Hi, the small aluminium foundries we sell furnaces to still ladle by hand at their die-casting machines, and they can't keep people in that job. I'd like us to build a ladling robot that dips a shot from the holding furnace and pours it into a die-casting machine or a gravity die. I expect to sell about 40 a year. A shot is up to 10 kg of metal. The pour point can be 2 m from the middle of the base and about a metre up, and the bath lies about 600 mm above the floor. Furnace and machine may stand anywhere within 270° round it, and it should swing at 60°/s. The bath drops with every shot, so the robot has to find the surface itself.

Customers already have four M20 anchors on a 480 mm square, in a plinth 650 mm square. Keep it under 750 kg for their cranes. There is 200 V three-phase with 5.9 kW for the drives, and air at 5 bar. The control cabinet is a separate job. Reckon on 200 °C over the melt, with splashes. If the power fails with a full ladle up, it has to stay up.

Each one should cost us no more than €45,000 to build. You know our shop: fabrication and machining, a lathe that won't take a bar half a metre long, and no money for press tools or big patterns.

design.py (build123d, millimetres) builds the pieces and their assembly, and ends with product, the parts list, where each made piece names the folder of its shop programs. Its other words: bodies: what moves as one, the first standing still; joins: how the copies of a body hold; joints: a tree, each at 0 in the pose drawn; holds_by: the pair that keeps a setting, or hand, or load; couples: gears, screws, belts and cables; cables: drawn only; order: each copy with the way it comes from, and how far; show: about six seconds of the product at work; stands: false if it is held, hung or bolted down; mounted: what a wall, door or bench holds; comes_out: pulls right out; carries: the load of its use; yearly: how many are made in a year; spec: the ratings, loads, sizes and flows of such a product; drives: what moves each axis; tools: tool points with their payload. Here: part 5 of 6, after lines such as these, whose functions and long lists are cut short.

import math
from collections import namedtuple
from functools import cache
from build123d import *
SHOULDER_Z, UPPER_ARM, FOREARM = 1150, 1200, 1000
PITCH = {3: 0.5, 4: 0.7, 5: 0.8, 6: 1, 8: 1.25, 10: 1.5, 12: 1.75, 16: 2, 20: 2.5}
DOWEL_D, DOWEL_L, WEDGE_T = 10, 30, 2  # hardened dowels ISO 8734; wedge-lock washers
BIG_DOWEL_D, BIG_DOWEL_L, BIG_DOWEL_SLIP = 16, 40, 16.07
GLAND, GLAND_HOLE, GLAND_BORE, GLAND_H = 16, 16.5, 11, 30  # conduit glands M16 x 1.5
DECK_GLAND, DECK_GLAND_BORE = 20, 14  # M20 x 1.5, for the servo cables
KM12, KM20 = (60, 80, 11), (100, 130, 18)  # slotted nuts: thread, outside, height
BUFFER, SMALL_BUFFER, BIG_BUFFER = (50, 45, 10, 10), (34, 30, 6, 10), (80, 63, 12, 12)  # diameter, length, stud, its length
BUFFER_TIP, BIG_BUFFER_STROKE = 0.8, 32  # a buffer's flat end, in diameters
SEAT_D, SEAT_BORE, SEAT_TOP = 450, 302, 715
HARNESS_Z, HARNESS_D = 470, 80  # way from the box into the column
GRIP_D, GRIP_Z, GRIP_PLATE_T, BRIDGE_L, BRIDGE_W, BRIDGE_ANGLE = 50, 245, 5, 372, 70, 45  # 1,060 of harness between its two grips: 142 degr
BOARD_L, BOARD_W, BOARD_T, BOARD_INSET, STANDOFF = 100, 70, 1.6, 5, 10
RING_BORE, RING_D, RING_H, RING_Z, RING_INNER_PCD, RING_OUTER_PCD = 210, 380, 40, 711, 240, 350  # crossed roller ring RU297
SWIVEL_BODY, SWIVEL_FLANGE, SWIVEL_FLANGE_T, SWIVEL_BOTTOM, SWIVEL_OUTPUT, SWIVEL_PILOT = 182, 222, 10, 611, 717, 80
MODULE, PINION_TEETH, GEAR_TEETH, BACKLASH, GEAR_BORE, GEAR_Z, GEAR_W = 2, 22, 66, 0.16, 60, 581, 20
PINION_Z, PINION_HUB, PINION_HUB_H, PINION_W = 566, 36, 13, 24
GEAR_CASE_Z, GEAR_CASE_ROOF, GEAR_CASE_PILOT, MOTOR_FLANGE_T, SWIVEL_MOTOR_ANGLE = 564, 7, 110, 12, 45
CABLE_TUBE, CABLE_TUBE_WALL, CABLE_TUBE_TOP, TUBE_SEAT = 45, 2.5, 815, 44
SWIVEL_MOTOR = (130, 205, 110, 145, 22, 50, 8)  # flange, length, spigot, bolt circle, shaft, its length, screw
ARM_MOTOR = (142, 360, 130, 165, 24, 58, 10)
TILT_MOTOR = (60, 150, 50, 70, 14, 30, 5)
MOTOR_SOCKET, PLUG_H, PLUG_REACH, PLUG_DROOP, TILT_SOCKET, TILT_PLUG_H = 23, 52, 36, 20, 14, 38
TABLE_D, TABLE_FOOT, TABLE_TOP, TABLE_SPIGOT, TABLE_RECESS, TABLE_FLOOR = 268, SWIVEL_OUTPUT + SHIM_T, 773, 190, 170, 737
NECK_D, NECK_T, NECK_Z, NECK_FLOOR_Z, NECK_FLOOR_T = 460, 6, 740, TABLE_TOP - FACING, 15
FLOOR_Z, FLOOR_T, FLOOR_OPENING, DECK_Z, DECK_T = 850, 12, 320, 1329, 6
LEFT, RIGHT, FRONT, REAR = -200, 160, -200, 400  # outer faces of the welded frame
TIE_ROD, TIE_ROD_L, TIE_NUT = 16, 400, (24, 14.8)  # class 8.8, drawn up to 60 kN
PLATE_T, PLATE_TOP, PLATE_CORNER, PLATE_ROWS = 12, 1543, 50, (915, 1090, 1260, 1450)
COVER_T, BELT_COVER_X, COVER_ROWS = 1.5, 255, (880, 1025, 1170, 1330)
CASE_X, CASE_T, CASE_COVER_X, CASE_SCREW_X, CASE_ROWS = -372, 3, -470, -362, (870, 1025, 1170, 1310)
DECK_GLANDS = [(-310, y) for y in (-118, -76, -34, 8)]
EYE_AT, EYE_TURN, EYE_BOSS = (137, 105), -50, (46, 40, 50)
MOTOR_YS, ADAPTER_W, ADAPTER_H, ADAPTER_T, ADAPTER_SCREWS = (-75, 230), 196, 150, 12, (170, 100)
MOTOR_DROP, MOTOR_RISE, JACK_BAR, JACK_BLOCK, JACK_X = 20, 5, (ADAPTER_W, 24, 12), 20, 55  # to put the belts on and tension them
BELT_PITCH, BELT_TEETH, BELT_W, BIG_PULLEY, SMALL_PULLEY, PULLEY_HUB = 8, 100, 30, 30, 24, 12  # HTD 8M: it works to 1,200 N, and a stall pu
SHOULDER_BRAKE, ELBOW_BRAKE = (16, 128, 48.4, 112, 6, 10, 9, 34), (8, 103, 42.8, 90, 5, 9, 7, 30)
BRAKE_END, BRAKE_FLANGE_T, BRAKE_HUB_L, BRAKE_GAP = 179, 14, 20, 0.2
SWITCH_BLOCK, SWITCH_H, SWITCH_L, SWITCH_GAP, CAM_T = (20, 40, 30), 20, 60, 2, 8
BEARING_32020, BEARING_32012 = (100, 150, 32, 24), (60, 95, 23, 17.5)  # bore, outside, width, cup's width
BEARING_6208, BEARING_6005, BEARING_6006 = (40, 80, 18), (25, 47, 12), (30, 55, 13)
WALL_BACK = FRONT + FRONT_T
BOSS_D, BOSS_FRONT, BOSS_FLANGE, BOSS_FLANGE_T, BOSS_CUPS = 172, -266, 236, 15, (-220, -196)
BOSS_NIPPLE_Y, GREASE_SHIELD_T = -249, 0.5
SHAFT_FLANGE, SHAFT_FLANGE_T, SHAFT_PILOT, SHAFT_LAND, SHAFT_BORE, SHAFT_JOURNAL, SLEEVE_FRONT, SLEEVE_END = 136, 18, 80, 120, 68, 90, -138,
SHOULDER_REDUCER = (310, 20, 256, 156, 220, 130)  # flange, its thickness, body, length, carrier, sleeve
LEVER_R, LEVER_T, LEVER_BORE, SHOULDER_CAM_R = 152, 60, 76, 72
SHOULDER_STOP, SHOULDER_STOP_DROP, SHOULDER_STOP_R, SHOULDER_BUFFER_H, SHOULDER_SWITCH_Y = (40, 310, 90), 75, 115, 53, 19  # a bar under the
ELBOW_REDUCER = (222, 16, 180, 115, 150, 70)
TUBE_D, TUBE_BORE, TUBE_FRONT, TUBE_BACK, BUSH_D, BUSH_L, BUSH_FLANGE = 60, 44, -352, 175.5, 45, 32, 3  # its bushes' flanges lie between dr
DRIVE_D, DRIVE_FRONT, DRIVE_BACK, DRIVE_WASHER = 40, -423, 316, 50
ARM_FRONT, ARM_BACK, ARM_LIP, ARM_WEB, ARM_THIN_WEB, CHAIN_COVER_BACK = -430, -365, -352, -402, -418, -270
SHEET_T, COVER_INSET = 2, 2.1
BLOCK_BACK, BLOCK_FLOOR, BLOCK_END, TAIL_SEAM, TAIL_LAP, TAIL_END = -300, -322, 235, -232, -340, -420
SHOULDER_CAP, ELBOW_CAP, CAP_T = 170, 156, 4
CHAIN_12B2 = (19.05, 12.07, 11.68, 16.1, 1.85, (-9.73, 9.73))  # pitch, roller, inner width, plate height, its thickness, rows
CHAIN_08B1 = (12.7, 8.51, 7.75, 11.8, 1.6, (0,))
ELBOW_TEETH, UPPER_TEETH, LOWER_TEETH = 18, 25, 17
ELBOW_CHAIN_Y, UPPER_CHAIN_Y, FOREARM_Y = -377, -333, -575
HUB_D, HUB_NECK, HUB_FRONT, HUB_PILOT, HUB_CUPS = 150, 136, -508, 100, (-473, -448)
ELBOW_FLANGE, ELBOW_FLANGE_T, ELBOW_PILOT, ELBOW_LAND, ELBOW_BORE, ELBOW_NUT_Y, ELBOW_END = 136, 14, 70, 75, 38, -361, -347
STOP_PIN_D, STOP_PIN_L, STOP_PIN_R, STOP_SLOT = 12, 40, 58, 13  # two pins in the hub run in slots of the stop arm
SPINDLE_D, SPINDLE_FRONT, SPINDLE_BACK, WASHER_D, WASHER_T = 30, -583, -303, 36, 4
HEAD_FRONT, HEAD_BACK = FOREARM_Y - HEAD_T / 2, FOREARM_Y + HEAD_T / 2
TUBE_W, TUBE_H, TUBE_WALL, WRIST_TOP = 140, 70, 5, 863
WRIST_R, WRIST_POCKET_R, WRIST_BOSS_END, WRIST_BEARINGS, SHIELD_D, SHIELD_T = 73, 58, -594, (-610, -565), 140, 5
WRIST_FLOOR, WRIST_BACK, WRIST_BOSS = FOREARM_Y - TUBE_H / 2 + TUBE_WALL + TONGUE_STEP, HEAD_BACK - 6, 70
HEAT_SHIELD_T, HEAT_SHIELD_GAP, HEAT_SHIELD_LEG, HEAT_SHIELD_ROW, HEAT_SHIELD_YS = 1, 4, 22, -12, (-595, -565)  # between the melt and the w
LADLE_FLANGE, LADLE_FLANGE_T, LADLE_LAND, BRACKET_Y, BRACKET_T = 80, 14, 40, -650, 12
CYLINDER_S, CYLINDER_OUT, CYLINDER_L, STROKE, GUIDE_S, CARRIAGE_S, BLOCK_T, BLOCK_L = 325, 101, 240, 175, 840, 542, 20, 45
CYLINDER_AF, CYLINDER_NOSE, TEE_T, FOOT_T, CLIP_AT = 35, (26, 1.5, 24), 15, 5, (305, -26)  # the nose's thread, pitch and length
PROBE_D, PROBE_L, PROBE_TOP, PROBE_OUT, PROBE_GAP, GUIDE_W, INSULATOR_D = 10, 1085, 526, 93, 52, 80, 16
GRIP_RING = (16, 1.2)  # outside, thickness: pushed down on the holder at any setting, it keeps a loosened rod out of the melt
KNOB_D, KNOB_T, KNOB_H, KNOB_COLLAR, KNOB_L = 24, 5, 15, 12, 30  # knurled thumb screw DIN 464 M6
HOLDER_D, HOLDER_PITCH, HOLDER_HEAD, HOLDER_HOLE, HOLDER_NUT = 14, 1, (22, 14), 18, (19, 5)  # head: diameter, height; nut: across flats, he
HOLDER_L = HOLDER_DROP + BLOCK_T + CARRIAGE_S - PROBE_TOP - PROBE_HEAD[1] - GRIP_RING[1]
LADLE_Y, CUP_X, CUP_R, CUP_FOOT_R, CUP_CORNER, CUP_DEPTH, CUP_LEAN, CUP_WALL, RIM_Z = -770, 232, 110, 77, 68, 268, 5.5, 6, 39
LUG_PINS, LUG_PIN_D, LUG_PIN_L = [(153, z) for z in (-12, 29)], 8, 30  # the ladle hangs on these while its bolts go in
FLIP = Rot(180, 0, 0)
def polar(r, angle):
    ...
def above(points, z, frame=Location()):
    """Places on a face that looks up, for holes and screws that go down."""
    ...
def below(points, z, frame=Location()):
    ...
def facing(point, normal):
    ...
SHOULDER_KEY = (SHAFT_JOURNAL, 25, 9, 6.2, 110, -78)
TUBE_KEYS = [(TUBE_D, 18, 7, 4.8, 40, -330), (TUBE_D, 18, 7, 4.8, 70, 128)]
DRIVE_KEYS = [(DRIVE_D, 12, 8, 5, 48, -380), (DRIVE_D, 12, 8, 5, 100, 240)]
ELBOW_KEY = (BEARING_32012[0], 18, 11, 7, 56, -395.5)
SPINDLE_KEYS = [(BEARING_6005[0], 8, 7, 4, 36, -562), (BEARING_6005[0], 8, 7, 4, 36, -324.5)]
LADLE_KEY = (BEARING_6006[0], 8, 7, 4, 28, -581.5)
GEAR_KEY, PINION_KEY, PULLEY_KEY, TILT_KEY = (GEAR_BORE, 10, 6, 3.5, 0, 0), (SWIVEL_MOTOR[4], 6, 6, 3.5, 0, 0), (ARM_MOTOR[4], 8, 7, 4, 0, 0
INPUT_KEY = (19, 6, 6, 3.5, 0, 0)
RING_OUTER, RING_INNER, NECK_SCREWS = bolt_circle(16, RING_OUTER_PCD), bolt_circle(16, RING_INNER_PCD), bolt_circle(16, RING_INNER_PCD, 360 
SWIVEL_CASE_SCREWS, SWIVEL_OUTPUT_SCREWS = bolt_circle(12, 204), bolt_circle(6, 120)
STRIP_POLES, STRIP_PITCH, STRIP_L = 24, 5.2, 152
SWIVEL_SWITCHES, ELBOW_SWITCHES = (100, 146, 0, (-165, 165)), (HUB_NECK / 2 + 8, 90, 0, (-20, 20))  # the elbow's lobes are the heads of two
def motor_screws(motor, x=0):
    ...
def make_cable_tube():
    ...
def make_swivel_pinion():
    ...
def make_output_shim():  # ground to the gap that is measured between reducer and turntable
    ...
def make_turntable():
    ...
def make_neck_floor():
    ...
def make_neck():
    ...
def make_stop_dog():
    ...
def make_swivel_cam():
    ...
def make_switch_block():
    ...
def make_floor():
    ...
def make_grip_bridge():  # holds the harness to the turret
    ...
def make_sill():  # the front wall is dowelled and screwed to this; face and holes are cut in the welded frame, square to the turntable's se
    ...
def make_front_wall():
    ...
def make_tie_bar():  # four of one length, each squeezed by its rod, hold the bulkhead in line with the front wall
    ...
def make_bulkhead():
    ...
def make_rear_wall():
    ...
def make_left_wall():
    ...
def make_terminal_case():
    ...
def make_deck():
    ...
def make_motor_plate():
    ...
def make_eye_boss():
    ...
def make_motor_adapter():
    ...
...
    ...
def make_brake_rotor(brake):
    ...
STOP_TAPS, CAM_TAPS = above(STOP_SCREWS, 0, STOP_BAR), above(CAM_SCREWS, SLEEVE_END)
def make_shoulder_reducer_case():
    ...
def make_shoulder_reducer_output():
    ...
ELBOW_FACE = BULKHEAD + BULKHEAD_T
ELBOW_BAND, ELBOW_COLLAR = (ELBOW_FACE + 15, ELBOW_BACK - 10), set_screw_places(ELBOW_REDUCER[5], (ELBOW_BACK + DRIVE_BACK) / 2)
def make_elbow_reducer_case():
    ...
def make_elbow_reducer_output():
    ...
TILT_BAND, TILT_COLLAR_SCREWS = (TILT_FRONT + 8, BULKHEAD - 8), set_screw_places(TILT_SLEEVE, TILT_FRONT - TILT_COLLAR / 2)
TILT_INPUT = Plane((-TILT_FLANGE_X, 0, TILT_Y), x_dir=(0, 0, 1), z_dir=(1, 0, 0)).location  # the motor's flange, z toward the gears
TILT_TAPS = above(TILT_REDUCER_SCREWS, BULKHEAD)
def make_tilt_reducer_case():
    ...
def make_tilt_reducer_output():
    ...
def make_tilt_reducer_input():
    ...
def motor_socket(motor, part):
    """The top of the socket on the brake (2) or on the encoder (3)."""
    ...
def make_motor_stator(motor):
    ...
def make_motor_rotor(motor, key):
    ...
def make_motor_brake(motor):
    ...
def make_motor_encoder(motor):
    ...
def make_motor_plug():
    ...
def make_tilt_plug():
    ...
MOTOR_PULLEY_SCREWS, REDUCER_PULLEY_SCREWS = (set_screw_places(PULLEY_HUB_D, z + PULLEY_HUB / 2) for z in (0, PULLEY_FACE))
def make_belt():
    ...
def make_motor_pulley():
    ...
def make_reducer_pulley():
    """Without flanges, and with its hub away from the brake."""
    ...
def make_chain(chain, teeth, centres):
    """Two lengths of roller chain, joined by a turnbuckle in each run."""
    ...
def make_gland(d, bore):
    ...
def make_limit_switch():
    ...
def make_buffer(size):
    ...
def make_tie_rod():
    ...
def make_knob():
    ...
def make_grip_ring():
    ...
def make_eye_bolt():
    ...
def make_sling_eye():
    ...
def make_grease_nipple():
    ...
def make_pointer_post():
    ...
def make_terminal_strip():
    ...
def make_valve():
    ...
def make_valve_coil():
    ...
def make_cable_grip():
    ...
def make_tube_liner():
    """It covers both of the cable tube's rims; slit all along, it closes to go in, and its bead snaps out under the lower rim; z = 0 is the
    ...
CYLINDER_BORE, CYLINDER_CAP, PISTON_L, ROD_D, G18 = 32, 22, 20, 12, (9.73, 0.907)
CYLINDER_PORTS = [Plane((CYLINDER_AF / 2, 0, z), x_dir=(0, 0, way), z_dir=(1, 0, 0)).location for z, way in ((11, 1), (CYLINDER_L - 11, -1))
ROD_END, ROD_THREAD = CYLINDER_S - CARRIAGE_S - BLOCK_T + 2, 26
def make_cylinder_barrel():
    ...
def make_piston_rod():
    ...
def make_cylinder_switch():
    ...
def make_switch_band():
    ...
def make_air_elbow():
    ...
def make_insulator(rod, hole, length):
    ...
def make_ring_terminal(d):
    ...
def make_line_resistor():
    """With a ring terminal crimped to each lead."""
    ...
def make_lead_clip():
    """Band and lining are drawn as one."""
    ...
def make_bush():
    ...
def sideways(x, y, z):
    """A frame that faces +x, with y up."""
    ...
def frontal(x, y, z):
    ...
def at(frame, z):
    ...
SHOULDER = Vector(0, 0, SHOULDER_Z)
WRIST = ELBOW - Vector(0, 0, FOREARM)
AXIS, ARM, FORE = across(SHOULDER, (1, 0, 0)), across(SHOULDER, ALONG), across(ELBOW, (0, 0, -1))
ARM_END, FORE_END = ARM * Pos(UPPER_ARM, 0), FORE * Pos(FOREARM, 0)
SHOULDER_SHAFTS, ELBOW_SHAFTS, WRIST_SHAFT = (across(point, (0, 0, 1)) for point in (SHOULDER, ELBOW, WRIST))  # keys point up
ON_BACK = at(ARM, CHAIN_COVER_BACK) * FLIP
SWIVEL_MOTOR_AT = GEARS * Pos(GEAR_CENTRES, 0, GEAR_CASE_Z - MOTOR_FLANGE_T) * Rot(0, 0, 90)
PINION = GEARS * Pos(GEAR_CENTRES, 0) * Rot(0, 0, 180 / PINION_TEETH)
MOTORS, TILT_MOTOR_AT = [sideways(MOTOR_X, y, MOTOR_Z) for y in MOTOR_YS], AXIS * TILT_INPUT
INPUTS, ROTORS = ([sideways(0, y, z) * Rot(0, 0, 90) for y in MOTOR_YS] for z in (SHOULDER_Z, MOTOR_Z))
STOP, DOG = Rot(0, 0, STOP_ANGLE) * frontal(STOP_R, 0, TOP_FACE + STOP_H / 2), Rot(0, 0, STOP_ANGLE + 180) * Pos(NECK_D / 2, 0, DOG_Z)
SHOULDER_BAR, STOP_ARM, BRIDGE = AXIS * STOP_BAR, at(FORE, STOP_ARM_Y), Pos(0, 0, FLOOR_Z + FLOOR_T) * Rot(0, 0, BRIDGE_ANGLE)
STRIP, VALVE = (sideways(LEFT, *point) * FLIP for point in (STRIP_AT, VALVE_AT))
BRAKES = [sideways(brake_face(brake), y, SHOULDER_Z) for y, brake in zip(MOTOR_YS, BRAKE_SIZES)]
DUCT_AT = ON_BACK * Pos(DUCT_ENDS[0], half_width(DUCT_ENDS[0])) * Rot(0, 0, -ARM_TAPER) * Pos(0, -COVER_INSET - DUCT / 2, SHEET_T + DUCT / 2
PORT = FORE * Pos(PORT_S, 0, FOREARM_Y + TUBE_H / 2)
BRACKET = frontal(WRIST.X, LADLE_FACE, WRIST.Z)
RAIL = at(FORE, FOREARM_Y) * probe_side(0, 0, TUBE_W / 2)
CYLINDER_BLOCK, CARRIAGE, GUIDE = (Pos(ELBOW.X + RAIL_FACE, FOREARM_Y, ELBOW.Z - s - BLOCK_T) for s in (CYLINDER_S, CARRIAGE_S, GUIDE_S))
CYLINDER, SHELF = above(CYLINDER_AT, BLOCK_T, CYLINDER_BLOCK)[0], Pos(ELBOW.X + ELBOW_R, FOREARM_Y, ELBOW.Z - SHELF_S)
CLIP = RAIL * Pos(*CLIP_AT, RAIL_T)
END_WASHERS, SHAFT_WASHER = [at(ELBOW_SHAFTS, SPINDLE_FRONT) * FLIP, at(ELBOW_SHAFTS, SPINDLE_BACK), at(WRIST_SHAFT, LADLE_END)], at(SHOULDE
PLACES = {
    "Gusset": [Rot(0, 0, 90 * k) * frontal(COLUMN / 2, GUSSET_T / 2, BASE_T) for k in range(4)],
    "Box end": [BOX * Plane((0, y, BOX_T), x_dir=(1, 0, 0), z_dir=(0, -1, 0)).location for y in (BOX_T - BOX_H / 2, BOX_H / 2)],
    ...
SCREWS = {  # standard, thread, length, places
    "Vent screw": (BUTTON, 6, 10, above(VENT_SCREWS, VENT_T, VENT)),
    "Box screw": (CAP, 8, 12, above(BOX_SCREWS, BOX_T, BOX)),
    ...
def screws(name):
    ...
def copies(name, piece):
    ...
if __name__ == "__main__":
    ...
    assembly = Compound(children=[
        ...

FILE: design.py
        Pos(0, 0, GEAR_CASE_Z - MOTOR_FLANGE_T) * make_cable_tube(),  # Cable tube-1
        Pos(0, 0, CABLE_TUBE_TOP) * make_tube_liner(),  # Tube liner-1
        *copies("Cable grip", make_cable_grip()),  # Cable grip
        SWIVEL_MOTOR_AT * make_motor_stator(SWIVEL_MOTOR),  # Swivel motor stator-1
        SWIVEL_MOTOR_AT * make_motor_brake(SWIVEL_MOTOR),  # Swivel motor brake-1
        SWIVEL_MOTOR_AT * make_motor_encoder(SWIVEL_MOTOR),  # Swivel motor encoder-1
        at(PINION, GEAR_CASE_Z - MOTOR_FLANGE_T) * make_motor_rotor(SWIVEL_MOTOR, PINION_KEY),  # Swivel motor rotor-1
        at(PINION, PINION_Z) * make_swivel_pinion(),  # Swivel pinion-1
        Pos(0, 0, RING_Z) * make_roller_ring_outer(),  # Swivel bearing outer ring-1
        Pos(0, 0, RING_Z) * make_roller_ring_inner(),  # Swivel bearing inner ring-1
        Pos(0, 0, SEAT_TOP) * make_v_ring(),  # V-ring-1
        Pos(0, 0, NECK_FLOOR_Z + NECK_FLOOR_T + SWITCH_H - CAM_T / 2) * make_swivel_cam(),  # Swivel cam-1
        Pos(0, 0, SWIVEL_OUTPUT) * make_output_shim(),  # Output shim-1
        Pos(0, 0, TABLE_FOOT) * make_turntable(),  # Turntable-1
        Pos(0, 0, NECK_FLOOR_Z) * make_neck_floor(),  # Neck floor-1
        Pos(0, 0, NECK_Z) * make_neck(),  # Neck-1
        DOG * make_stop_dog(),  # Stop dog-1
        *copies("Switch block", make_switch_block()),  # Switch block
        *copies("Limit switch", make_limit_switch()),  # Limit switch
        *copies("Belt sensor", make_limit_switch()),  # Belt sensor
        *copies("Switch nut", make_nut(12, 17, 4)),  # Switch nut
        Pos(0, 0, FLOOR_Z) * make_floor(),  # Floor-1
        BRIDGE * make_grip_bridge(),  # Grip bridge-1
        Pos(0, WALL_BACK, FLOOR_Z + FLOOR_T) * make_sill(),  # Sill-1

        frontal(0, WALL_BACK, SHOULDER_Z) * make_front_wall(),  # Front wall-1
        *copies("Tie bar", make_tie_bar()),  # Tie bar
        *copies("Tie rod", make_tie_rod()),  # Tie rod
        *copies("Tie nut", make_nut(TIE_ROD, *TIE_NUT)),  # Tie nut
        *copies("Frame dowel", make_dowel(BIG_DOWEL_D, BIG_DOWEL_L)),  # Frame dowel
        frontal(0, ELBOW_FACE, SHOULDER_Z) * make_bulkhead(),  # Bulkhead-1
        frontal(0, REAR, SHOULDER_Z) * make_rear_wall(),  # Rear wall-1
        sideways(LEFT, 0, SHOULDER_Z) * make_left_wall(),  # Left wall-1
        Pos(0, 0, FLOOR_Z) * make_terminal_case(),  # Terminal case-1
        *copies("Case nut", make_clinch_nut(5)),  # Case nut
        STRIP * make_terminal_strip(),  # Terminal strip-1
        VALVE * make_valve(),  # Valve body-1
        VALVE * make_valve_coil(),  # Valve coil-1
        Pos(0, 0, DECK_Z) * make_deck(),  # Deck-1
        sideways(RIGHT, 0, SHOULDER_Z) * make_motor_plate(),  # Motor plate-1
        Pos(*EYE_AT, PLATE_TOP) * make_eye_boss(),  # Eye boss-1
        Pos(*EYE_AT, PLATE_TOP) * Rot(0, 0, EYE_TURN) * make_eye_bolt(),  # Eye bolt-1
        *copies("Sling eye", make_sling_eye()),  # Sling eye
        *copies("Motor adapter", make_motor_adapter()),  # Motor adapter
        *copies("Adapter washer", make_ring(10.5, 20, 2)),  # Adapter washer
        *copies("Jack bar", make_jack_bar()),  # Jack bar
        *copies("Jack block", make_jack_block()),  # Jack block
        *copies("Jack nut", make_nut(8, 13, 6.8)),  # Jack nut
        *copies("Arm motor stator", make_motor_stator(ARM_MOTOR)),  # Arm motor stator
        *copies("Arm motor brake", make_motor_brake(ARM_MOTOR)),  # Arm motor brake
        *copies("Arm motor encoder", make_motor_encoder(ARM_MOTOR)),  # Arm motor encoder
        *copies("Arm motor rotor", make_motor_rotor(ARM_MOTOR, PULLEY_KEY)),  # Arm motor rotor
        *copies("Motor plug", make_motor_plug()),  # Motor plug
        *copies("Motor pulley", make_motor_pulley()),  # Motor pulley
        *copies("Reducer pulley", make_reducer_pulley()),  # Reducer pulley
        *copies("Belt", make_belt()),  # Belt
        BRAKES[0] * make_brake_body(SHOULDER_BRAKE),  # Shoulder brake body-1
        at(INPUTS[0], brake_face(SHOULDER_BRAKE) + BRAKE_GAP / 2) * make_brake_rotor(SHOULDER_BRAKE),  # Shoulder brake rotor-1
        BRAKES[1] * make_brake_body(ELBOW_BRAKE),  # Elbow brake body-1
        at(INPUTS[1], brake_face(ELBOW_BRAKE) + BRAKE_GAP / 2) * make_brake_rotor(ELBOW_BRAKE),  # Elbow brake rotor-1
        *copies("Gland", make_gland(GLAND, GLAND_BORE)),  # Gland
        *copies("Deck gland", make_gland(DECK_GLAND, DECK_GLAND_BORE)),  # Deck gland
        *copies("Gland nut", make_nut(GLAND, 19, 2.8)),  # Gland nut
        sideways(BELT_COVER_X, 0, FLOOR_Z) * Rot(0, 180, 0) * make_belt_cover(),  # Belt cover-1
        sideways(CASE_COVER_X, 0, FLOOR_Z) * make_terminal_cover(),  # Terminal cover-1
        Pos(SHOULDER) * make_lower_fairing(),  # Lower fairing-1
        Pos(SHOULDER) * make_upper_fairing(),  # Upper fairing-1
        at(AXIS, REAR) * make_hatch(),  # Hatch-1
        at(AXIS, BOSS_FRONT) * make_shoulder_housing(),  # Shoulder housing-1
        *copies("Shoulder bearing cup", make_taper_cup(BEARING_32020)),  # Shoulder bearing cup
        *copies("Shoulder bearing cone", make_taper_cone(BEARING_32020)),  # Shoulder bearing cone
        at(AXIS, BOSS_FRONT) * make_lip_seal(SHAFT_LAND, BEARING_32020[1], 12),  # Shoulder seal-1
        at(ARM, SHAFT_ZERO) * make_shoulder_shaft(),  # Shoulder shaft-1
        at(ARM, SHOULDER_CONES[1]) * make_grease_shield(),  # Grease shield-1
        at(ARM, SHOULDER_CONES[1] + GREASE_SHIELD_T) * make_slotted_nut(*KM20),  # Shoulder nut-1
        *copies("Shoulder key", make_key(SHOULDER_KEY)),  # Shoulder key
        AXIS * make_shoulder_reducer_case(),  # Shoulder reducer case-1
        ARM * make_shoulder_reducer_output(),  # Shoulder reducer output-1
        INPUTS[0] * make_reducer_input(SHOULDER_REDUCER[4], SHOULDER_BRAKE),  # Shoulder reducer input-1
        at(ARM, SLEEVE_END) * make_stop_lever(),  # Stop lever-1
        at(ARM, SLEEVE_END + LEVER_T) * make_shoulder_cam(),  # Shoulder cam-1
        SHOULDER_BAR * make_shoulder_stop(),  # Shoulder stop-1
        *copies("Shoulder buffer", make_buffer(BIG_BUFFER)),  # Shoulder buffer
        AXIS * make_tilt_reducer_case(),  # Tilt reducer case-1
        SHOULDER_SHAFTS * make_tilt_reducer_output(),  # Tilt reducer output-1
        TILT_MOTOR_AT * make_tilt_reducer_input(),  # Tilt reducer input-1
        TILT_MOTOR_AT * make_motor_stator(TILT_MOTOR),  # Tilt motor stator-1
        TILT_MOTOR_AT * make_motor_brake(TILT_MOTOR),  # Tilt motor brake-1
        TILT_MOTOR_AT * make_motor_encoder(TILT_MOTOR),  # Tilt motor encoder-1
        TILT_MOTOR_AT * make_motor_rotor(TILT_MOTOR, TILT_KEY),  # Tilt motor rotor-1
        *copies("Tilt plug", make_tilt_plug()),  # Tilt plug
        at(SHOULDER_SHAFTS, TUBE_FRONT) * make_tilt_tube(),  # Tilt tube-1
        *copies("Tube bush", make_bush()),  # Tube bush
        on_shaft(SHOULDER_SHAFTS, TUBE_KEYS[0]) * make_key(TUBE_KEYS[0]),  # Tube sprocket key-1
        on_shaft(SHOULDER_SHAFTS, TUBE_KEYS[1]) * make_key(TUBE_KEYS[1]),  # Tilt reducer key-1
        at(SHOULDER_SHAFTS, UPPER_CHAIN_Y) * make_sprocket(TUBE_SPROCKET),  # Tube sprocket-1
        AXIS * make_elbow_reducer_case(),  # Elbow reducer case-1
        SHOULDER_SHAFTS * make_elbow_reducer_output(),  # Elbow reducer output-1
        INPUTS[1] * make_reducer_input(ELBOW_REDUCER[4], ELBOW_BRAKE),  # Elbow reducer input-1
        at(SHOULDER_SHAFTS, DRIVE_FRONT) * make_elbow_drive_shaft(),  # Elbow drive shaft-1
        SHAFT_WASHER * make_shaft_washer(),  # Shaft washer-1
        *copies("Drive sprocket key", make_key(DRIVE_KEYS[0])),  # Drive sprocket key
        on_shaft(SHOULDER_SHAFTS, DRIVE_KEYS[1]) * make_key(DRIVE_KEYS[1]),  # Elbow reducer key-1
        at(SHOULDER_SHAFTS, ELBOW_CHAIN_Y) * make_sprocket(DRIVE_SPROCKET),  # Drive sprocket-1
        at(ARM, DRIVE_FRONT) * make_ball_bearing_outer(BEARING_6208),  # Drive bearing outer ring-1
        at(ARM, DRIVE_FRONT) * make_ball_bearing_inner(BEARING_6208),  # Drive bearing inner ring-1
        at(ARM, ARM_BACK) * make_shoulder_block(),  # Shoulder block-1
        at(ARM, TAIL_LAP) * make_counterweight(),  # Counterweight-1
        at(ARM, ARM_BACK) * make_counterweight_pad(),  # Counterweight pad-1
        *copies("Tail washer", make_ring(13, 24, 2.5)),  # Tail washer
        at(ARM, ARM_FRONT) * make_upper_arm(),  # Upper arm-1
        *copies("Arm dowel", make_dowel(DOWEL_D, DOWEL_L)),  # Arm dowel
        at(ARM, ARM_FRONT - CAP_T) * make_shoulder_cap(),  # Shoulder cap-1
        at(ARM, ARM_FRONT - SHEET_T) * make_lower_front_cover(),  # Lower front cover-1
        at(ARM, ARM_FRONT - SHEET_T) * make_upper_front_cover(),  # Upper front cover-1
        *copies("Angle scale", make_angle_scale()),  # Angle scale
        *copies("Pointer post", make_pointer_post()),  # Pointer post
        *copies("Pointer", make_pointer()),  # Pointer
        *copies("Scale nut", make_clinch_nut(3)),  # Scale nut
        ON_BACK * make_heel_cover(),  # Heel cover-1
        ON_BACK * make_chain_cover(),  # Chain cover-1
        ON_BACK * Pos(UPPER_ARM, 0) * make_chain_cover_end(),  # Chain cover end-1
        DUCT_AT * make_cable_duct(),  # Cable duct-1
        at(ARM, ELBOW_CHAIN_Y) * make_chain(CHAIN_12B2, ELBOW_TEETH, UPPER_ARM),  # Elbow chain-1
        at(ARM, UPPER_CHAIN_Y) * make_chain(CHAIN_08B1, UPPER_TEETH, UPPER_ARM),  # Upper tilt chain-1
        at(ARM_END, HUB_FRONT) * make_elbow_hub(),  # Elbow hub-1
        *copies("Grease nipple", make_grease_nipple()),  # Grease nipple
        *copies("Elbow bearing cup", make_taper_cup(BEARING_32012)),  # Elbow bearing cup
        *copies("Elbow bearing cone", make_taper_cone(BEARING_32012)),  # Elbow bearing cone
        at(ARM_END, HUB_FRONT) * make_lip_seal(ELBOW_LAND, BEARING_32012[1], 10),  # Elbow seal-1
        at(ELBOW_SHAFTS, ELBOW_ZERO) * make_elbow_shaft(),  # Elbow shaft-1
        *copies("Stop pin", make_dowel(STOP_PIN_D, STOP_PIN_L)),  # Stop pin
        STOP_ARM * make_stop_arm(),  # Stop arm-1
        *copies("Elbow buffer", make_buffer(SMALL_BUFFER)),  # Elbow buffer
        at(FORE, FOREARM_Y + TUBE_H / 2) * make_buffer_cradle(),  # Buffer cradle-1
        on_shaft(ELBOW_SHAFTS, ELBOW_KEY) * make_key(ELBOW_KEY),  # Elbow key-1
        at(ELBOW_SHAFTS, ELBOW_CHAIN_Y) * make_sprocket(ELBOW_SPROCKET),  # Elbow sprocket-1
        *copies("Spindle bearing outer ring", make_ball_bearing_outer(BEARING_6005)),  # Spindle bearing outer ring
        *copies("Spindle bearing inner ring", make_ball_bearing_inner(BEARING_6005)),  # Spindle bearing inner ring
        at(ELBOW_SHAFTS, SPINDLE_FRONT) * make_tilt_spindle(),  # Tilt spindle-1
        *copies("Small key", make_key(SPINDLE_KEYS[0])),  # Small key
        at(ELBOW_SHAFTS, UPPER_CHAIN_Y) * make_sprocket(UPPER_SPROCKET),  # Upper spindle sprocket-1
        at(ELBOW_SHAFTS, FOREARM_Y) * make_sprocket(LOWER_SPROCKET),  # Lower spindle sprocket-1
        *copies("End washer", make_end_washer()),  # End washer
        at(FORE, HEAD_FRONT) * make_elbow_head(),  # Elbow head-1
        at(FORE, HEAD_FRONT - CAP_T) * make_elbow_cap(),  # Elbow cap-1
        at(FORE, FOREARM_Y) * make_forearm_tube(),  # Forearm tube-1
        PORT * make_forearm_hatch(),  # Forearm hatch-1
        *copies("Tongue", make_tongue()),  # Tongue
        at(FORE, FOREARM_Y) * make_chain(CHAIN_08B1, LOWER_TEETH, FOREARM),  # Lower tilt chain-1
        at(FORE_END, HEAD_FRONT) * make_wrist_housing(),  # Wrist housing-1
        at(FORE_END, WRIST_BACK) * make_wrist_cover(),  # Wrist cover-1
        *copies("Wrist dowel", make_dowel(6, 20)),  # Wrist dowel
        *copies("Wrist washer", make_ring(10.7, 21, WEDGE_T)),  # Wrist washer
        at(FORE_END, HEAD_FRONT - SHIELD_T) * make_wrist_shield(),  # Wrist shield-1
        at(FORE_END, HEAD_FRONT) * make_heat_shield(),  # Heat shield-1
        *copies("Heat shield spacer", make_ring(5.3, 10, HEAT_SHIELD_GAP)),  # Heat shield spacer
        at(FORE_END, WRIST_BEARINGS[0] - 6) * make_ring(LADLE_LAND - 1.2, LADLE_LAND + 10, 6),  # Packing-1
        *copies("Wrist bearing outer ring", make_ball_bearing_outer(BEARING_6006)),  # Wrist bearing outer ring
        *copies("Wrist bearing inner ring", make_ball_bearing_inner(BEARING_6006)),  # Wrist bearing inner ring
        at(WRIST_SHAFT, LADLE_ZERO) * make_ladle_shaft(),  # Ladle shaft-1
        *copies("Ladle key", make_key(LADLE_KEY)),  # Ladle key
        at(WRIST_SHAFT, FOREARM_Y) * make_sprocket(LADLE_SPROCKET),  # Ladle sprocket-1
        BRACKET * make_ladle_bracket(),  # Ladle bracket-1
        *copies("Ladle pin", make_dowel(LUG_PIN_D, LUG_PIN_L)),  # Ladle pin
        Pos(WRIST.X, LADLE_Y, WRIST.Z) * make_ladle(),  # Ladle-1
        *copies("Bracket washer", make_ring(8.7, 13.5, WEDGE_T)),  # Bracket washer
        *copies("Ladle washer", make_ring(10.7, 16.6, WEDGE_T)),  # Ladle washer
        RAIL * make_electrode_rail(),  # Electrode rail-1
        CLIP * make_lead_clip(),  # Lead clip-1
        CYLINDER_BLOCK * make_cylinder_block(),  # Cylinder block-1
        CYLINDER * make_cylinder_barrel(),  # Cylinder barrel-1
        CYLINDER * make_piston_rod(),  # Piston rod-1
        at(CYLINDER, -TEE_T) * FLIP * make_nut(CYLINDER_NOSE[0], 32, 7),  # Nose nut-1
        *copies("Cylinder switch", make_cylinder_switch()),  # Cylinder switch
        *copies("Switch band", make_switch_band()),  # Switch band
        *copies("Air elbow", make_air_elbow()),  # Air elbow
        above(CYLINDER_AT, BLOCK_T, CARRIAGE)[0] * make_nut(10, 16, 5),  # Rod nut-1
        CARRIAGE * make_carriage(),  # Carriage-1
        *copies("Electrode", make_electrode()),  # Electrode
        *copies("Electrode holder", make_electrode_holder()),  # Electrode holder
        *copies("Holder knob", make_knob()),  # Holder knob
        *copies("Grip ring", make_grip_ring()),  # Grip ring
        *copies("Insulator", make_insulator(HOLDER_D, HOLDER_HOLE, BLOCK_T / 2 - 0.5)),  # Insulator
        *copies("Ring terminal", make_ring_terminal(HOLDER_D)),  # Ring terminal
        CARRIAGE * Pos(PROBES[0][0], 0, -3) * FLIP * make_line_resistor(),  # Line resistor-1
        *copies("Electrode nut", make_nut(HOLDER_D, *HOLDER_NUT)),  # Electrode nut
        GUIDE * make_guide_block(),  # Guide block-1
        *copies("Guide bush", make_insulator(PROBE_D, INSULATOR_D, BLOCK_T)),  # Guide bush
        SHELF * make_conduit_shelf(),  # Conduit shelf-1
        *screws("Vent screw"),  # Vent screw
        *screws("Box screw"),  # Box screw
        *screws("Lid screw"),  # Lid screw
        *screws("Chassis screw"),  # Chassis screw
        *screws("Socket screw"),  # Socket screw
        *screws("Board screw"),  # Board screw
        *screws("Earth screw"),  # Earth screw
        *screws("Column bolt"),  # Column bolt
        *screws("Swivel reducer screw"),  # Swivel reducer screw
        *screws("Gear case screw"),  # Gear case screw
        *screws("Swivel motor screw"),  # Swivel motor screw
        *screws("Pinion set screw"),  # Pinion set screw
        *screws("Cam set screw"),  # Cam set screw
        *screws("Ring screw"),  # Ring screw
        *screws("Table screw"),  # Table screw
        *screws("Output screw"),  # Output screw
        *screws("Neck screw"),  # Neck screw
        *screws("Bridge screw"),  # Bridge screw
        *screws("Switch block screw"),  # Switch block screw
        *screws("Sill screw"),  # Sill screw
        *screws("Housing screw"),  # Housing screw
        *screws("Shoulder reducer screw"),  # Shoulder reducer screw
        *screws("Cam screw"),  # Cam screw
        *screws("Stop screw"),  # Stop screw
        *screws("Shoulder brake screw"),  # Shoulder brake screw
        *screws("Elbow brake screw"),  # Elbow brake screw
        *screws("Tilt reducer screw"),  # Tilt reducer screw
        *screws("Tilt motor screw"),  # Tilt motor screw
        *screws("Tilt collar screw"),  # Tilt collar screw
        *screws("Elbow reducer screw"),  # Elbow reducer screw
        *screws("Elbow collar screw"),  # Elbow collar screw
        *screws("Strip screw"),  # Strip screw
        *screws("Valve screw"),  # Valve screw
        *screws("Deck screw"),  # Deck screw
        *screws("Plate screw"),  # Plate screw
        *screws("Arm motor screw"),  # Arm motor screw
        *screws("Adapter screw"),  # Adapter screw
        *screws("Jack bar screw"),  # Jack bar screw
        *screws("Jack screw"),  # Jack screw
        *screws("Pulley set screw"),  # Pulley set screw
        *screws("Belt cover screw"),  # Belt cover screw
        *screws("Terminal cover screw"),  # Terminal cover screw
        *screws("Fairing screw"),  # Fairing screw
        *screws("Hatch screw"),  # Hatch screw
        *screws("Shaft screw"),  # Shaft screw
        *screws("Drive sprocket screw"),  # Drive sprocket screw
        *screws("Tube sprocket screw"),  # Tube sprocket screw
        *screws("Arm bolt"),  # Arm bolt
        *screws("Tail bolt"),  # Tail bolt
        *screws("Shoulder cap screw"),  # Shoulder cap screw
        *screws("Front cover screw"),  # Front cover screw
        *screws("Heel cover screw"),  # Heel cover screw
        *screws("Chain cover screw"),  # Chain cover screw
        *screws("Scale screw"),  # Scale screw
        *screws("Pointer screw"),  # Pointer screw
        *screws("Hub screw"),  # Hub screw
        *screws("Flag screw"),  # Flag screw
        *screws("Head screw"),  # Head screw
        *screws("End screw"),  # End screw
        *screws("Elbow cap screw"),  # Elbow cap screw
        *screws("Forearm hatch screw"),  # Forearm hatch screw
        *screws("Wrist bolt"),  # Wrist bolt
        *screws("Wrist cover screw"),  # Wrist cover screw
        *screws("Shield screw"),  # Shield screw
        *screws("Heat shield screw"),  # Heat shield screw
        *screws("Bracket screw"),  # Bracket screw
        *screws("Ladle bolt"),  # Ladle bolt
        *screws("Rail screw"),  # Rail screw
        *screws("Clip screw"),  # Clip screw
        *screws("Foot screw"),  # Foot screw
        *screws("Block screw"),  # Block screw
        *screws("Guide set screw"),  # Guide set screw
        *screws("Shelf screw"),  # Shelf screw
    ])


# ---- The product

YELLOW, GREY, WHITE, BLACK = "#e3cb12 paint", "#7f8bab paint", "white paint", "black paint"
S235, DC01, ALUMINIUM, CRMO, STAINLESS = "mild steel S235", "steel DC01", "aluminium 6061-T6", "alloy steel 42CrMo4", "stainless steel 304"
# Cut edges that a hand meets are broken 0.2 to 0.5: on the mill, in the tumbler, or with a brush on the blanks that neither takes
MADE = [  # material, finish, pieces
    (S235, YELLOW, "Base plate, Column, Gusset, Column flange, Grip shelf, Top plate, Bearing seat, Stop block, Turntable, Neck floor, Neck, Floor, Sill, Front wall, Bulkhead, "
                   "Rear wall, Left wall, Terminal case, Deck, Motor plate, Eye boss, Jack block, Shoulder housing, Cable duct"),
    (DC01, YELLOW, "Vent panel, Side box, Box end, Box lid, Belt cover, Terminal cover, Lower fairing, Upper fairing, Hatch, "
                   "Lower front cover, Upper front cover, Heel cover, Chain cover, Chain cover end"),
    ("galvanised steel DX51D", "zinc steel", "Chassis"),
    (S235, "blackened steel", "Swivel cam, Shoulder cam, Stop lever, Shoulder stop, Tie bar, Motor adapter, Jack bar, Shaft washer, End washer, Cylinder block"),
    (S235, BLACK, "Stop dog"),
    (S235, GREY, "Counterweight, Counterweight pad, Wrist housing, Wrist cover"),
    ("structural steel S355", GREY, "Elbow hub"),
    (S235, "zinc steel", "Cable tube, Grip bridge, Electrode rail"),
    (ALUMINIUM, GREY, "Upper arm, Shoulder block, Elbow head, Forearm tube, Tongue, Buffer cradle, Forearm hatch"),
    (ALUMINIUM, YELLOW, "Shoulder cap, Elbow cap"),
    (ALUMINIUM, "aluminium", "Gear case, Motor flange, Switch block, Guide block, Carriage"),
    ("case-hardening steel 16MnCr5", "steel", "Swivel gear, Swivel pinion"),
    (CRMO, "steel", "Shoulder shaft, Tilt tube, Elbow shaft, Tilt spindle, "
                    "Drive sprocket, Elbow sprocket, Tube sprocket, Upper spindle sprocket, Lower spindle sprocket, Ladle sprocket"),
    (CRMO, "blackened steel", "Stop arm"),
    ("stainless steel 420", "stainless steel", "Ladle shaft"),
    ("hardened shaft steel", "ground steel", "Elbow drive shaft"),
    (STAINLESS, "stainless steel", "Output shim, Angle scale, Pointer, Wrist shield, Heat shield, Electrode, Electrode holder, Conduit shelf"),
    (STAINLESS, WHITE, "Ladle bracket"),  # this white and the ladle's is a boron nitride wash, not paint
    ("cast iron", WHITE, "Ladle"),
    ("FR4", "green plastic", "Electrode board"),
]


def bought(name, grams, finish="steel", material="steel", threads=()):
    return {"bought": name, "grams": grams, "finish": finish, "material": material, **({"threads": list(threads)} if threads else {})}


def servo(piece, name, motor, grams):
    """A motor's four pieces, which share its mass."""
    d, length = (MOTOR_SOCKET, 16) if motor[0] > 100 else (TILT_SOCKET, 8)
    socket = lambda part: [thread(True, d, 1, motor_socket(motor, part), length)]
    return {f"{piece} stator": bought(name, round(0.55 * grams), BLACK), f"{piece} rotor": bought(name, round(0.22 * grams)),
            f"{piece} brake": bought(name, round(0.17 * grams), BLACK, threads=socket(2)), f"{piece} encoder": bought(name, round(0.06 * grams), BLACK, "aluminium", socket(3))}


def reducer(piece, name, grams, case_threads=(), output_threads=(), input_threads=()):
    return {f"{piece} case": bought(name, grams[0], "dark grey paint", "cast iron", case_threads),
            f"{piece} output": bought(name, grams[1], threads=output_threads), f"{piece} input": bought(name, grams[2], threads=input_threads)}


def bearing(outer, inner, name, grams, share=0.45):
    return {outer: bought(name, round(share * grams), "ground steel", "bearing steel"), inner: bought(name, round((1 - share) * grams), "ground steel", "bearing steel")}


def key(size):
    return bought(f"parallel key DIN6885 A {size[1]} x {size[2]} x {size[4]}, steel C45", round(size[1] * size[2] * size[4] * 0.0074))


def buffer(kind, size, rating, grams, material):
    d, length, stud, reach = size
    return bought(f"{kind} buffer {d} x {length}, {rating}, stud M{stud} x {reach}", grams, "black rubber", material, [thread(True, stud, PITCH[stud], Location(), reach)])


def nut_thread(d, pitch, height):
    return [thread(False, d, pitch, Pos(0, 0, height), height)]


def safety_brake(name, brake, grams):
    kind = f"spring-applied brake {brake[0]} N m, 24 V, bore {INPUT_KEY[0]}, {brake[1]} x {brake[2]}"
    return {f"{name} body": bought(kind, grams[0], "zinc steel"), f"{name} rotor": bought(kind, grams[1], "blackened steel", "aluminium")}


SWITCH_THREAD = [thread(True, 12, 1, Pos(0, 0, SWITCH_L), SWITCH_L)]
PROXIMITY_SWITCH = bought("inductive proximity switch M12 x 1, 24 V PNP, 4 mm range, 2 kHz", 30, "nickel", "brass", SWITCH_THREAD)
TOOTH_SENSOR = bought("gear-tooth sensor M12 x 1, differential Hall, back-biased, 24 V PNP, for steel teeth of module 2 and over, 2 mm range, 0 to 15 kHz", 30, "nickel", "brass", SWITCH_THREAD)
SWIVEL_RING = "bolted crossed roller bearing 210 x 380 x 40, static 281 kN"
AIR_VALVE = "pneumatic solenoid valve 5/2, 24 V DC 3 W, with push-in fittings"
AIR_CYLINDER = f"round air cylinder {CYLINDER_BORE} x {STROKE}, double-acting, magnetic piston, heat-resistant seals, 340 N pull at 5 bar"
SCREW_FINISH = {**dict.fromkeys(("Wrist bolt", "Bracket screw", "Ladle bolt"), "stainless steel"), "Tail bolt": "zinc steel"}
BOUGHT = {
    **servo("Swivel motor", "AC servo motor 1.5 kW, 200 V, 7.2 N m, 2000 rpm, with oil seal, 24 V brake, absolute encoder and thermal protector", SWIVEL_MOTOR, 8200),
    **servo("Arm motor", "AC servo motor 2 kW, 200 V, 9.5 N m, 2000 rpm, with 24 V brake, absolute encoder and thermal protector", ARM_MOTOR, 15500),
    **servo("Tilt motor", "AC servo motor 0.4 kW, 200 V, 1.3 N m, 3000 rpm, with 24 V brake, absolute encoder and thermal protector", TILT_MOTOR, 1800),
    **reducer("Swivel reducer", "hollow cycloidal reducer 50:1, 490 N m", (6500, 7000, 1500), tapped_holes(SWIVEL_TAPS, 6, 14), tapped_holes(above(SWIVEL_OUTPUT_SCREWS, 0), 10, 18),
              [thread(True, GEAR_BORE, 2, Location(), KM12[2] + 2)]),
    **reducer("Shoulder reducer", "right-angle hollow cycloidal reducer 160:1, 1470 N m", (17400, 18900, 350),
              tapped_holes(*brake_taps(MOTOR_YS[0], SHOULDER_BRAKE)) + tapped_holes(STOP_TAPS, 12, 23), tapped_holes(CAM_TAPS, 10, 25)),
    **reducer("Elbow reducer", "right-angle hollow cycloidal reducer 120:1, 490 N m", (8400, 8500, 420), tapped_holes(*brake_taps(MOTOR_YS[1], ELBOW_BRAKE)), tapped_holes(ELBOW_COLLAR, 8, 15)),
    **reducer("Tilt reducer", "right-angle hollow cycloidal reducer 100:1, 100 N m", (3700, 3500, 280),
              tapped_holes(TILT_TAPS, 8, 18) + tapped_holes(below(motor_screws(TILT_MOTOR), 0, TILT_INPUT), 5, 12), tapped_holes(TILT_COLLAR_SCREWS, 8, 12)),
    "Swivel bearing outer ring": bought(SWIVEL_RING, 11895, "ground steel", "bearing steel"),
    "Swivel bearing inner ring": bought(SWIVEL_RING, 9405, "ground steel", "bearing steel", tapped_holes(above(RING_INNER, RING_H), 12, RING_H)),
    **bearing("Shoulder bearing cup", "Shoulder bearing cone", "taper roller bearing 32020, 100 x 150 x 32", 1900, 0.26),
    **bearing("Elbow bearing cup", "Elbow bearing cone", "taper roller bearing 32012, 60 x 95 x 23", 590, 0.26),
    **bearing("Drive bearing outer ring", "Drive bearing inner ring", "ball bearing 6208-2RS, 40 x 80 x 18", 370),
    **bearing("Spindle bearing outer ring", "Spindle bearing inner ring", "ball bearing 6005-2RS C4, 25 x 47 x 12", 80),  # both rings are pressed, so it has the larger clearance

    **bearing("Wrist bearing outer ring", "Wrist bearing inner ring", "high-temperature ball bearing 6006-2Z C5, 30 x 55 x 13", 120),
    "Tube bush": bought("flanged bronze bush 40 x 45 x 33, bore B9, graphite-plugged", 130, "bronze", "bronze"),
    "V-ring": bought("V-ring seal for a 380 shaft, 372 free", 1100, "black rubber", "rubber NBR"),
    "Shoulder seal": bought("rotary shaft seal 120 x 150 x 12, type A, fkm", 110, "black rubber", "rubber FKM"),
    "Grease shield": bought("steel sealing ring for a taper roller bearing 32020, 100 x 158", 50, "zinc steel"),
    "Elbow seal": bought("rotary shaft seal 75 x 95 x 10, type A, fkm", 40, "black rubber", "rubber FKM"),
    "Packing": bought("braided graphite packing ring 40 x 50 x 6", 6, "dark grey paint", "graphite felt"),
    "Slotted nut": bought("self-locking slotted nut KM12, M60 x 2", 170, threads=nut_thread(KM12[0], 2, KM12[2])),
    "Shoulder nut": bought("self-locking slotted nut KM20, M100 x 2", 700, threads=nut_thread(KM20[0], 2, KM20[2])),
    "Shoulder key": key(SHOULDER_KEY), "Elbow key": key(ELBOW_KEY), "Small key": key(SPINDLE_KEYS[0]), "Ladle key": key(LADLE_KEY),
    "Tube sprocket key": key(TUBE_KEYS[0]), "Tilt reducer key": key(TUBE_KEYS[1]), "Drive sprocket key": key(DRIVE_KEYS[0]), "Elbow reducer key": key(DRIVE_KEYS[1]),
    "Elbow chain": bought("roller chain 12B-2, duplex, with two turnbuckles", 6600, "grey steel"),
    "Upper tilt chain": bought("roller chain 08B-1, simplex, 2.7 m with two turnbuckles", 1900, "grey steel"),
    "Lower tilt chain": bought("roller chain 08B-1, simplex, 2.2 m with two turnbuckles", 1550, "grey steel"),
    "Motor pulley": bought(f"timing pulley HTD 8M, {SMALL_PULLEY} teeth, {BELT_W} mm belt, bore {PULLEY_KEY[0]}, keyway", 660, threads=tapped_holes(MOTOR_PULLEY_SCREWS, 6, 10)),
    "Reducer pulley": bought(f"timing pulley HTD 8M, {BIG_PULLEY} teeth, {BELT_W} mm belt, bore {INPUT_KEY[0]}, keyway", 1030, threads=tapped_holes(REDUCER_PULLEY_SCREWS, 6, 12.5)),
    **safety_brake("Shoulder brake", SHOULDER_BRAKE, (2344, 255)), **safety_brake("Elbow brake", ELBOW_BRAKE, (1356, 144)),
    "Belt": bought(f"timing belt HTD {BELT_TEETH * BELT_PITCH}-{BELT_PITCH}M-{BELT_W}, endless, {BELT_TEETH} teeth, 1200 N working pull", 115, "black rubber", "rubber CR"),
    "Cylinder barrel": bought(AIR_CYLINDER, 420, "stainless steel", "stainless steel", [thread(True, *CYLINDER_NOSE[:2], Location(), CYLINDER_NOSE[2]), *(thread(False, *G18, port, 8) for port in CYLINDER_PORTS)]),
    "Piston rod": bought(AIR_CYLINDER, 270, "chrome", "stainless steel", [thread(True, 10, 1.25, Pos(0, 0, ROD_END + ROD_THREAD), ROD_THREAD)]),
    "Nose nut": bought("cylinder nose nut M26 x 1.5, 32 across flats, 7 high", 20, "zinc steel", threads=nut_thread(*CYLINDER_NOSE[:2], 7)),
    "Cylinder switch": bought("reed switch for a round cylinder, 24 V, 150 C", 10, "black plastic", "pa6"),
    "Switch band": {**bought("stainless band clip 8 x 0.5, for a switch on a 32 round cylinder", 4, "stainless steel", "stainless steel"), "flexible": True},
    "Line resistor": bought("wire-wound ceramic resistor 2k2, 350 C, with two nickel ring terminals M14", 11, "nickel", "nickel"),
    "Air elbow": bought("push-in elbow G1/8, 4 mm tube, all metal, 10 bar", 18, "nickel", "brass", [thread(True, *G18, Location(), 6)]),
    "Air union": bought("push-in bulkhead union M16 x 1.5, 6 mm tube, 10 bar", 35, "nickel", "brass", [thread(True, GLAND, 1.5, Location(), 12)]),
    "Valve body": bought(AIR_VALVE, 100, "aluminium", "aluminium"), "Valve coil": bought(AIR_VALVE, 60, "black plastic", "pa6"),
    "Grommet": bought(f"open rubber grommet for a {HARNESS_D} hole in a 10 wall", 25, "black rubber", "rubber CR"),
    "Cable grip": bought(f"slit multi-hole cable grommet with strain relief, for a {GRIP_D} hole", 35, "black rubber", "rubber NBR"),
    "Tube liner": {**bought("PTFE snap-in liner tube 39 x 40, slit, flared at one end and beaded at the other", 38, "white plastic", "PTFE"), "flexible": True},
    "Earth terminal": bought("ring terminal M5, 1.5-2.5 mm2, tinned", 2, "nickel", "copper"),
    "Terminal strip": bought(f"screw terminal block, {STRIP_POLES} poles, 2.5 mm2, 450 V, 24 A, with two bridges of 3 poles", 120, "grey plastic", "pa6"),
    "Socket": bought("heavy-duty panel socket, size 16B, 40 poles, 500 V 16 A, keyed", 240, "grey paint", "aluminium"),
    "Motor plug": bought("angled circular motor plug M23, keyed, with conduit adapter", 160, "dark grey paint", "zinc", [thread(False, MOTOR_SOCKET, 1, Location(), 14)]),
    "Tilt plug": bought("straight circular motor plug M14, keyed", 35, "nickel", "brass", [thread(False, TILT_SOCKET, 1, Location(), 7)]),
    "Limit switch": PROXIMITY_SWITCH, "Belt sensor": TOOTH_SENSOR,
    "Switch nut": bought("thin panel nut M12x1, hexagon 17, 4 thick, brass", 5, "nickel", "brass", nut_thread(12, 1, 4)),
    "Gland": bought("conduit gland M16 x 1.5 for 18 mm flexible conduit", 45, "nickel", "brass", [thread(True, GLAND, 1.5, Location(), 8)]),
    "Deck gland": bought("conduit gland M20 x 1.5 for 18 mm flexible conduit", 60, "nickel", "brass", [thread(True, DECK_GLAND, 1.5, Location(), 8)]),
    "Gland nut": bought("hex lock nut M16x1.5, 19 across flats, 2.8 high", 3, "nickel", "brass", nut_thread(GLAND, 1.5, 2.8)),
    "Buffer": buffer("polyurethane", BUFFER, "170 J in an emergency", 85, "polyurethane rubber"),
    "Shoulder buffer": buffer("rubber crane", BIG_BUFFER, f"400 J and 40 kN at {BIG_BUFFER_STROKE} of stroke", 480, "rubber NR"),
    "Elbow buffer": buffer("polyurethane", SMALL_BUFFER, "80 J in an emergency", 28, "polyurethane rubber"),
    "Eye bolt": bought("eye bolt DIN580 M20, 1200 kg, steel C15E, zinc-plated", 440, "zinc steel", threads=[thread(True, 20, 2.5, Location(), 30)]),
    "Sling eye": bought("swivelling eye bolt M10 x 24, 1000 kg along it and 400 across", 110, "zinc steel", threads=[thread(True, 10, 1.5, Location(), 24)]),
    "Grease nipple": bought("straight cone-head lubricating nipple, M6 x 1", 3, "zinc steel", threads=[thread(True, 6, 1, Location(), 5.5)]),
    "Insulator": bought("flanged alumina bush 14.3 x 18 x 12.5", 7, "white plastic", "ceramic"),
    "Guide bush": bought("flanged alumina bush 10.3 x 16 x 23", 12, "white plastic", "ceramic"),
    "Ring terminal": bought("nickel ring terminal M14, 1.5-2.5 mm2", 4, "nickel", "nickel"),
    "Electrode nut": bought("thin panel nut M14x1, hexagon 19, 5 thick, stainless", 6, "stainless steel", "stainless steel", nut_thread(HOLDER_D, HOLDER_PITCH, HOLDER_NUT[1])),
    "Holder knob": bought(f"knurled thumb screw M6 x {KNOB_L}, with collar, head {KNOB_D} x {KNOB_H}", 31.5, "blackened steel", "stainless steel", [thread(True, 6, PITCH[6], Location(), KNOB_L)]),
    "Grip ring": bought(f"grip ring for a {PROBE_D} shaft without a groove, {GRIP_RING[1]} thick, stainless spring steel", 1, "stainless steel", "stainless steel"),
    "Heat shield spacer": bought(f"round spacer M5 x {HEAT_SHIELD_GAP}, bore 5.3, outside 10, stainless", 2, "stainless steel", "stainless steel"),
    "Lead clip": bought("stainless cable clip for an 8 mm bundle, glass-fibre lined, M5", 6, "stainless steel", "stainless steel"),
    "Arm dowel": bought(f"hardened dowel pin {DOWEL_D} m6 x {DOWEL_L}, steel, ISO 8734", 18, "ground steel"),
    "Frame dowel": bought(f"hardened dowel pin {BIG_DOWEL_D} m6 x {BIG_DOWEL_L}, steel, ISO 8734", 62, "ground steel"),
    "Stop pin": bought(f"hardened dowel pin {STOP_PIN_D} m6 x {STOP_PIN_L}, steel, ISO 8734", 35, "ground steel"),
    "Ladle pin": bought(f"dowel pin {LUG_PIN_D} m6 x {LUG_PIN_L}, stainless, ISO 8734", 12, "stainless steel", "stainless steel"),
    "Pointer post": bought("flanged spacer bush 3.2 x 4.5 x 5.3, collar 8, brass", 1.5, "nickel", "brass"),
    "Wrist washer": bought("wide wedge-lock washer pair M10, 10.7 x 21 x 2, stainless", 4, "stainless steel", "stainless steel"),
    "Bracket washer": bought("wedge-lock washer pair M8, 8.7 x 13.5 x 2, stainless", 1, "stainless steel", "stainless steel"),
    "Ladle washer": bought("wedge-lock washer pair M10, 10.7 x 16.6 x 2, stainless", 2, "stainless steel", "stainless steel"),
    "Box nut": {"bought": "CLINCH M4"}, "Case nut": {"bought": "CLINCH M5"}, "Scale nut": {"bought": "CLINCH M3"},
    "Standoff": {"bought": f"STANDOFF M3x{STANDOFF}"}, "Gear case dowel": {"bought": "ISO2338 6x20"}, "Wrist dowel": {"bought": "ISO2338 6x20"},
    "Tail washer": {"bought": "ISO7089 M12"}, "Jack nut": {"bought": "ISO4032 M8"}, "Tie rod": {"bought": f"ROD M{TIE_ROD}x{TIE_ROD_L}"}, "Tie nut": {"bought": f"ISO4032 M{TIE_ROD}"},
    "Adapter washer": {"bought": "ISO7089 M10"}, "Earth nut": {"bought": "ISO4032 M5"}, "Rod nut": {"bought": "ISO4035 M10x1.25"},
    **{name: {"bought": f"{standard} M{d}x{length}", "finish": SCREW_FINISH.get(name, "blackened steel")} for name, (standard, d, length, _) in SCREWS.items()},
}
CUT_THREADS = {  # on made pieces: the fine threads, and those of the jack screws
    "Switch block": [thread(False, 12, 1, facing((SWITCH_BLOCK[0] / 2, 0, SWITCH_H), (1, 0, 0)), SWITCH_BLOCK[0])],
    "Shoulder stop": [thread(False, 12, 1, place, SHOULDER_STOP[0]) for place in STOP_SWITCHES],
    "Shoulder shaft": [thread(True, KM20[0], 2, Pos(0, 0, SHOULDER_THREAD[1] - SHAFT_ZERO), SHOULDER_THREAD[1] - SHOULDER_THREAD[0])],
    "Elbow shaft": [thread(True, KM12[0], 2, Pos(0, 0, ELBOW_THREAD[1] - ELBOW_ZERO), ELBOW_THREAD[1] - ELBOW_THREAD[0])],
    "Deck": [thread(False, DECK_GLAND, 1.5, place, DECK_T) for place in above(DECK_GLANDS, DECK_T)],
    "Carriage": [thread(False, 10, 1.25, place, BLOCK_T) for place in above(CYLINDER_AT, BLOCK_T)],
    "Electrode holder": [thread(True, HOLDER_D, HOLDER_PITCH, Pos(0, 0, HOLDER_L), HOLDER_L / 2)],
    "Jack block": tapped_holes([Location()], 8, JACK_BLOCK),
}


def places_of(name):
    return SCREWS[name][3] if name in SCREWS else PLACES.get(name, [None])


def named(text):
    """The copies in a list such as "Gusset, Gland-2, Gland-9 to 12": a bare name stands for all of its copies."""
    found = []
    for item in text.split(", "):
        name, _, numbers = item.rpartition("-")
        first, _, last = numbers.partition(" to ")
        found += [f"{name}-{k}" for k in range(int(first), int(last or first) + 1)] if first.isdigit() else [f"{item}-{k + 1}" for k in range(len(places_of(item)))]
    return found


def joined(how, *pairs):
    """Copies pair off in order, or each joins the only one of the other side."""
    lists = [(named(a), named(b)) for a, b in pairs]
    return [[a[k % len(a)], b[k % len(b)], how] for a, b in lists for k in range(max(len(a), len(b)))]


def triple(vector):
    return [round(v, 4) for v in vector]


def put(text, way, travel):
    return [{"put": named(text), "from": triple(way), "travel": travel}]


def carry(text, *moves):
    return [{"put": [text] if text[0] == "@" else named(text), "path": [triple(move) for move in moves]}]


def fit(text, travel=None):
    """Screws and fittings go in along their own axes."""
    steps = []
    for item in text.split(", "):
        ways = {}
        for copy in named(item):
            name, _, number = copy.rpartition("-")
            ways.setdefault(tuple(triple(Plane(places_of(name)[int(number) - 1]).z_dir)), []).append(copy)
        steps += [{"put": group, "from": list(way), "travel": travel or SCREWS[name][2] + 15} for way, group in ways.items()]
    return steps


def group(name, *steps):
    return [{"group": name, "steps": sum(steps, [])}]


def threaded(text):
    return [{"put": [copy], "in_place": "threaded"} for copy in named(text)]


UP, DOWN, FORWARD, BACK, NEAR, FAR = Vector(0, 0, 1), Vector(0, 0, -1), Vector(-1, 0, 0), Vector(1, 0, 0), Vector(0, -1, 0), Vector(0, 1, 0)
ORDER = sum([
    # The weldments are finished and painted first, and cables are laid before each cover closes; this order leaves both out
    # Pedestal
    put("Base plate", UP, 30), put("Column", UP, 30), put("Gusset", UP, 700), put("Grip shelf", UP, 450), put("Column flange", UP, 30), fit("Cable grip-1", 30),
    group("pedestal head", put("Top plate", UP, 30), put("Bearing seat", UP, 30), put("Stop block", UP, 60), fit("Buffer, Grease nipple-3", 30)), carry("@pedestal head", UP * 30), fit("Column bolt"),
    put("Swivel reducer case, Swivel reducer output, Swivel reducer input", UP, 180), fit("Swivel reducer screw"),
    group("gear case", put("Gear case", UP, 30), fit("Grease nipple-4", 20)), carry("@gear case", DOWN * 650), put("Swivel gear", DOWN, 650), put("Slotted nut-1", DOWN, 650), put("Gear case dowel", DOWN, 30),
    group("motor flange", put("Motor flange", UP, 30), put("Cable tube", UP, 30), put("Tube liner", UP, 280)), carry("@motor flange", DOWN * 840), fit("Gear case screw"),
    group("swivel motor", put("Swivel motor stator, Swivel motor rotor, Swivel motor brake, Swivel motor encoder", UP, 30), put("Swivel pinion", UP, 50), fit("Pinion set screw")),
    carry("@swivel motor", DOWN * 70, FORWARD * SWIVEL_MOTOR_AT.position.X, NEAR * 400), fit("Swivel motor screw"), fit("Motor plug-5 to 6", 20),  # through the vent's opening
    put("Swivel bearing outer ring, Swivel bearing inner ring", UP, 120), put("Output shim", UP, 120), put("Turntable", UP, 120),
    fit("Table screw, Output screw, Ring screw"), put("V-ring", UP, 120),  # the turntable centres the ring on the reducer before the ring's screws are tightened
    # Turret
    group("turret frame", put("Neck floor", UP, 40), put("Neck", UP, 50), put("Floor", UP, 30), put("Rear wall", UP, 30), put("Left wall", UP, 500), put("Sill", UP, 500),
          put("Terminal case", FORWARD, 50), fit("Case nut", 10), put("Stop dog", Plane(DOG).x_dir, 30)),
    carry("@turret frame", UP * 120), fit("Neck screw"),
    put("Swivel cam", UP, 40), fit("Cam set screw"),
    *[group(f"switch {k}", put(f"Switch block-{k}", UP, 30), fit(f"Limit switch-{k}, Switch nut-{k}", 70)) for k in (1, 2, 3, 4)],
    *[group(f"belt sensor {k}", put(f"Switch block-{k + 4}", UP, 30), fit(f"Belt sensor-{k}, Switch nut-{k + 4}", 70)) for k in (1, 2)],
    *[carry(f"@switch {k}", UP * 24, Vector(*polar(-40, angle)), UP * 720) for k, angle in enumerate(SWIVEL_SWITCHES[3], 1)], fit("Switch block screw-1 to 4"),
    put("Grip bridge", UP, 640), fit("Bridge screw"), fit("Cable grip-2", 30),
    # Shoulder: bearing, reducers and inner shafts are built up in line on the bench, and go into the frame as one
    group("shoulder bearing", put("Shoulder housing", UP, 30), put("Shoulder bearing cup-1, Shoulder bearing cone-1", NEAR, 60), put("Shoulder bearing cup-2, Shoulder bearing cone-2", FAR, 60),
          put("Shoulder seal", NEAR, 30), put("Shoulder shaft", NEAR, 300), put("Grease shield", FAR, 170), put("Shoulder nut", FAR, 170), fit("Shoulder key", 30)),
    group("bulkhead", put("Bulkhead", UP, 30), put("Tilt reducer case, Tilt reducer output, Tilt reducer input", NEAR, 30), fit("Tilt reducer screw"),
          put("Elbow reducer case, Elbow reducer output, Elbow reducer input", FAR, 30), fit("Elbow reducer screw")),
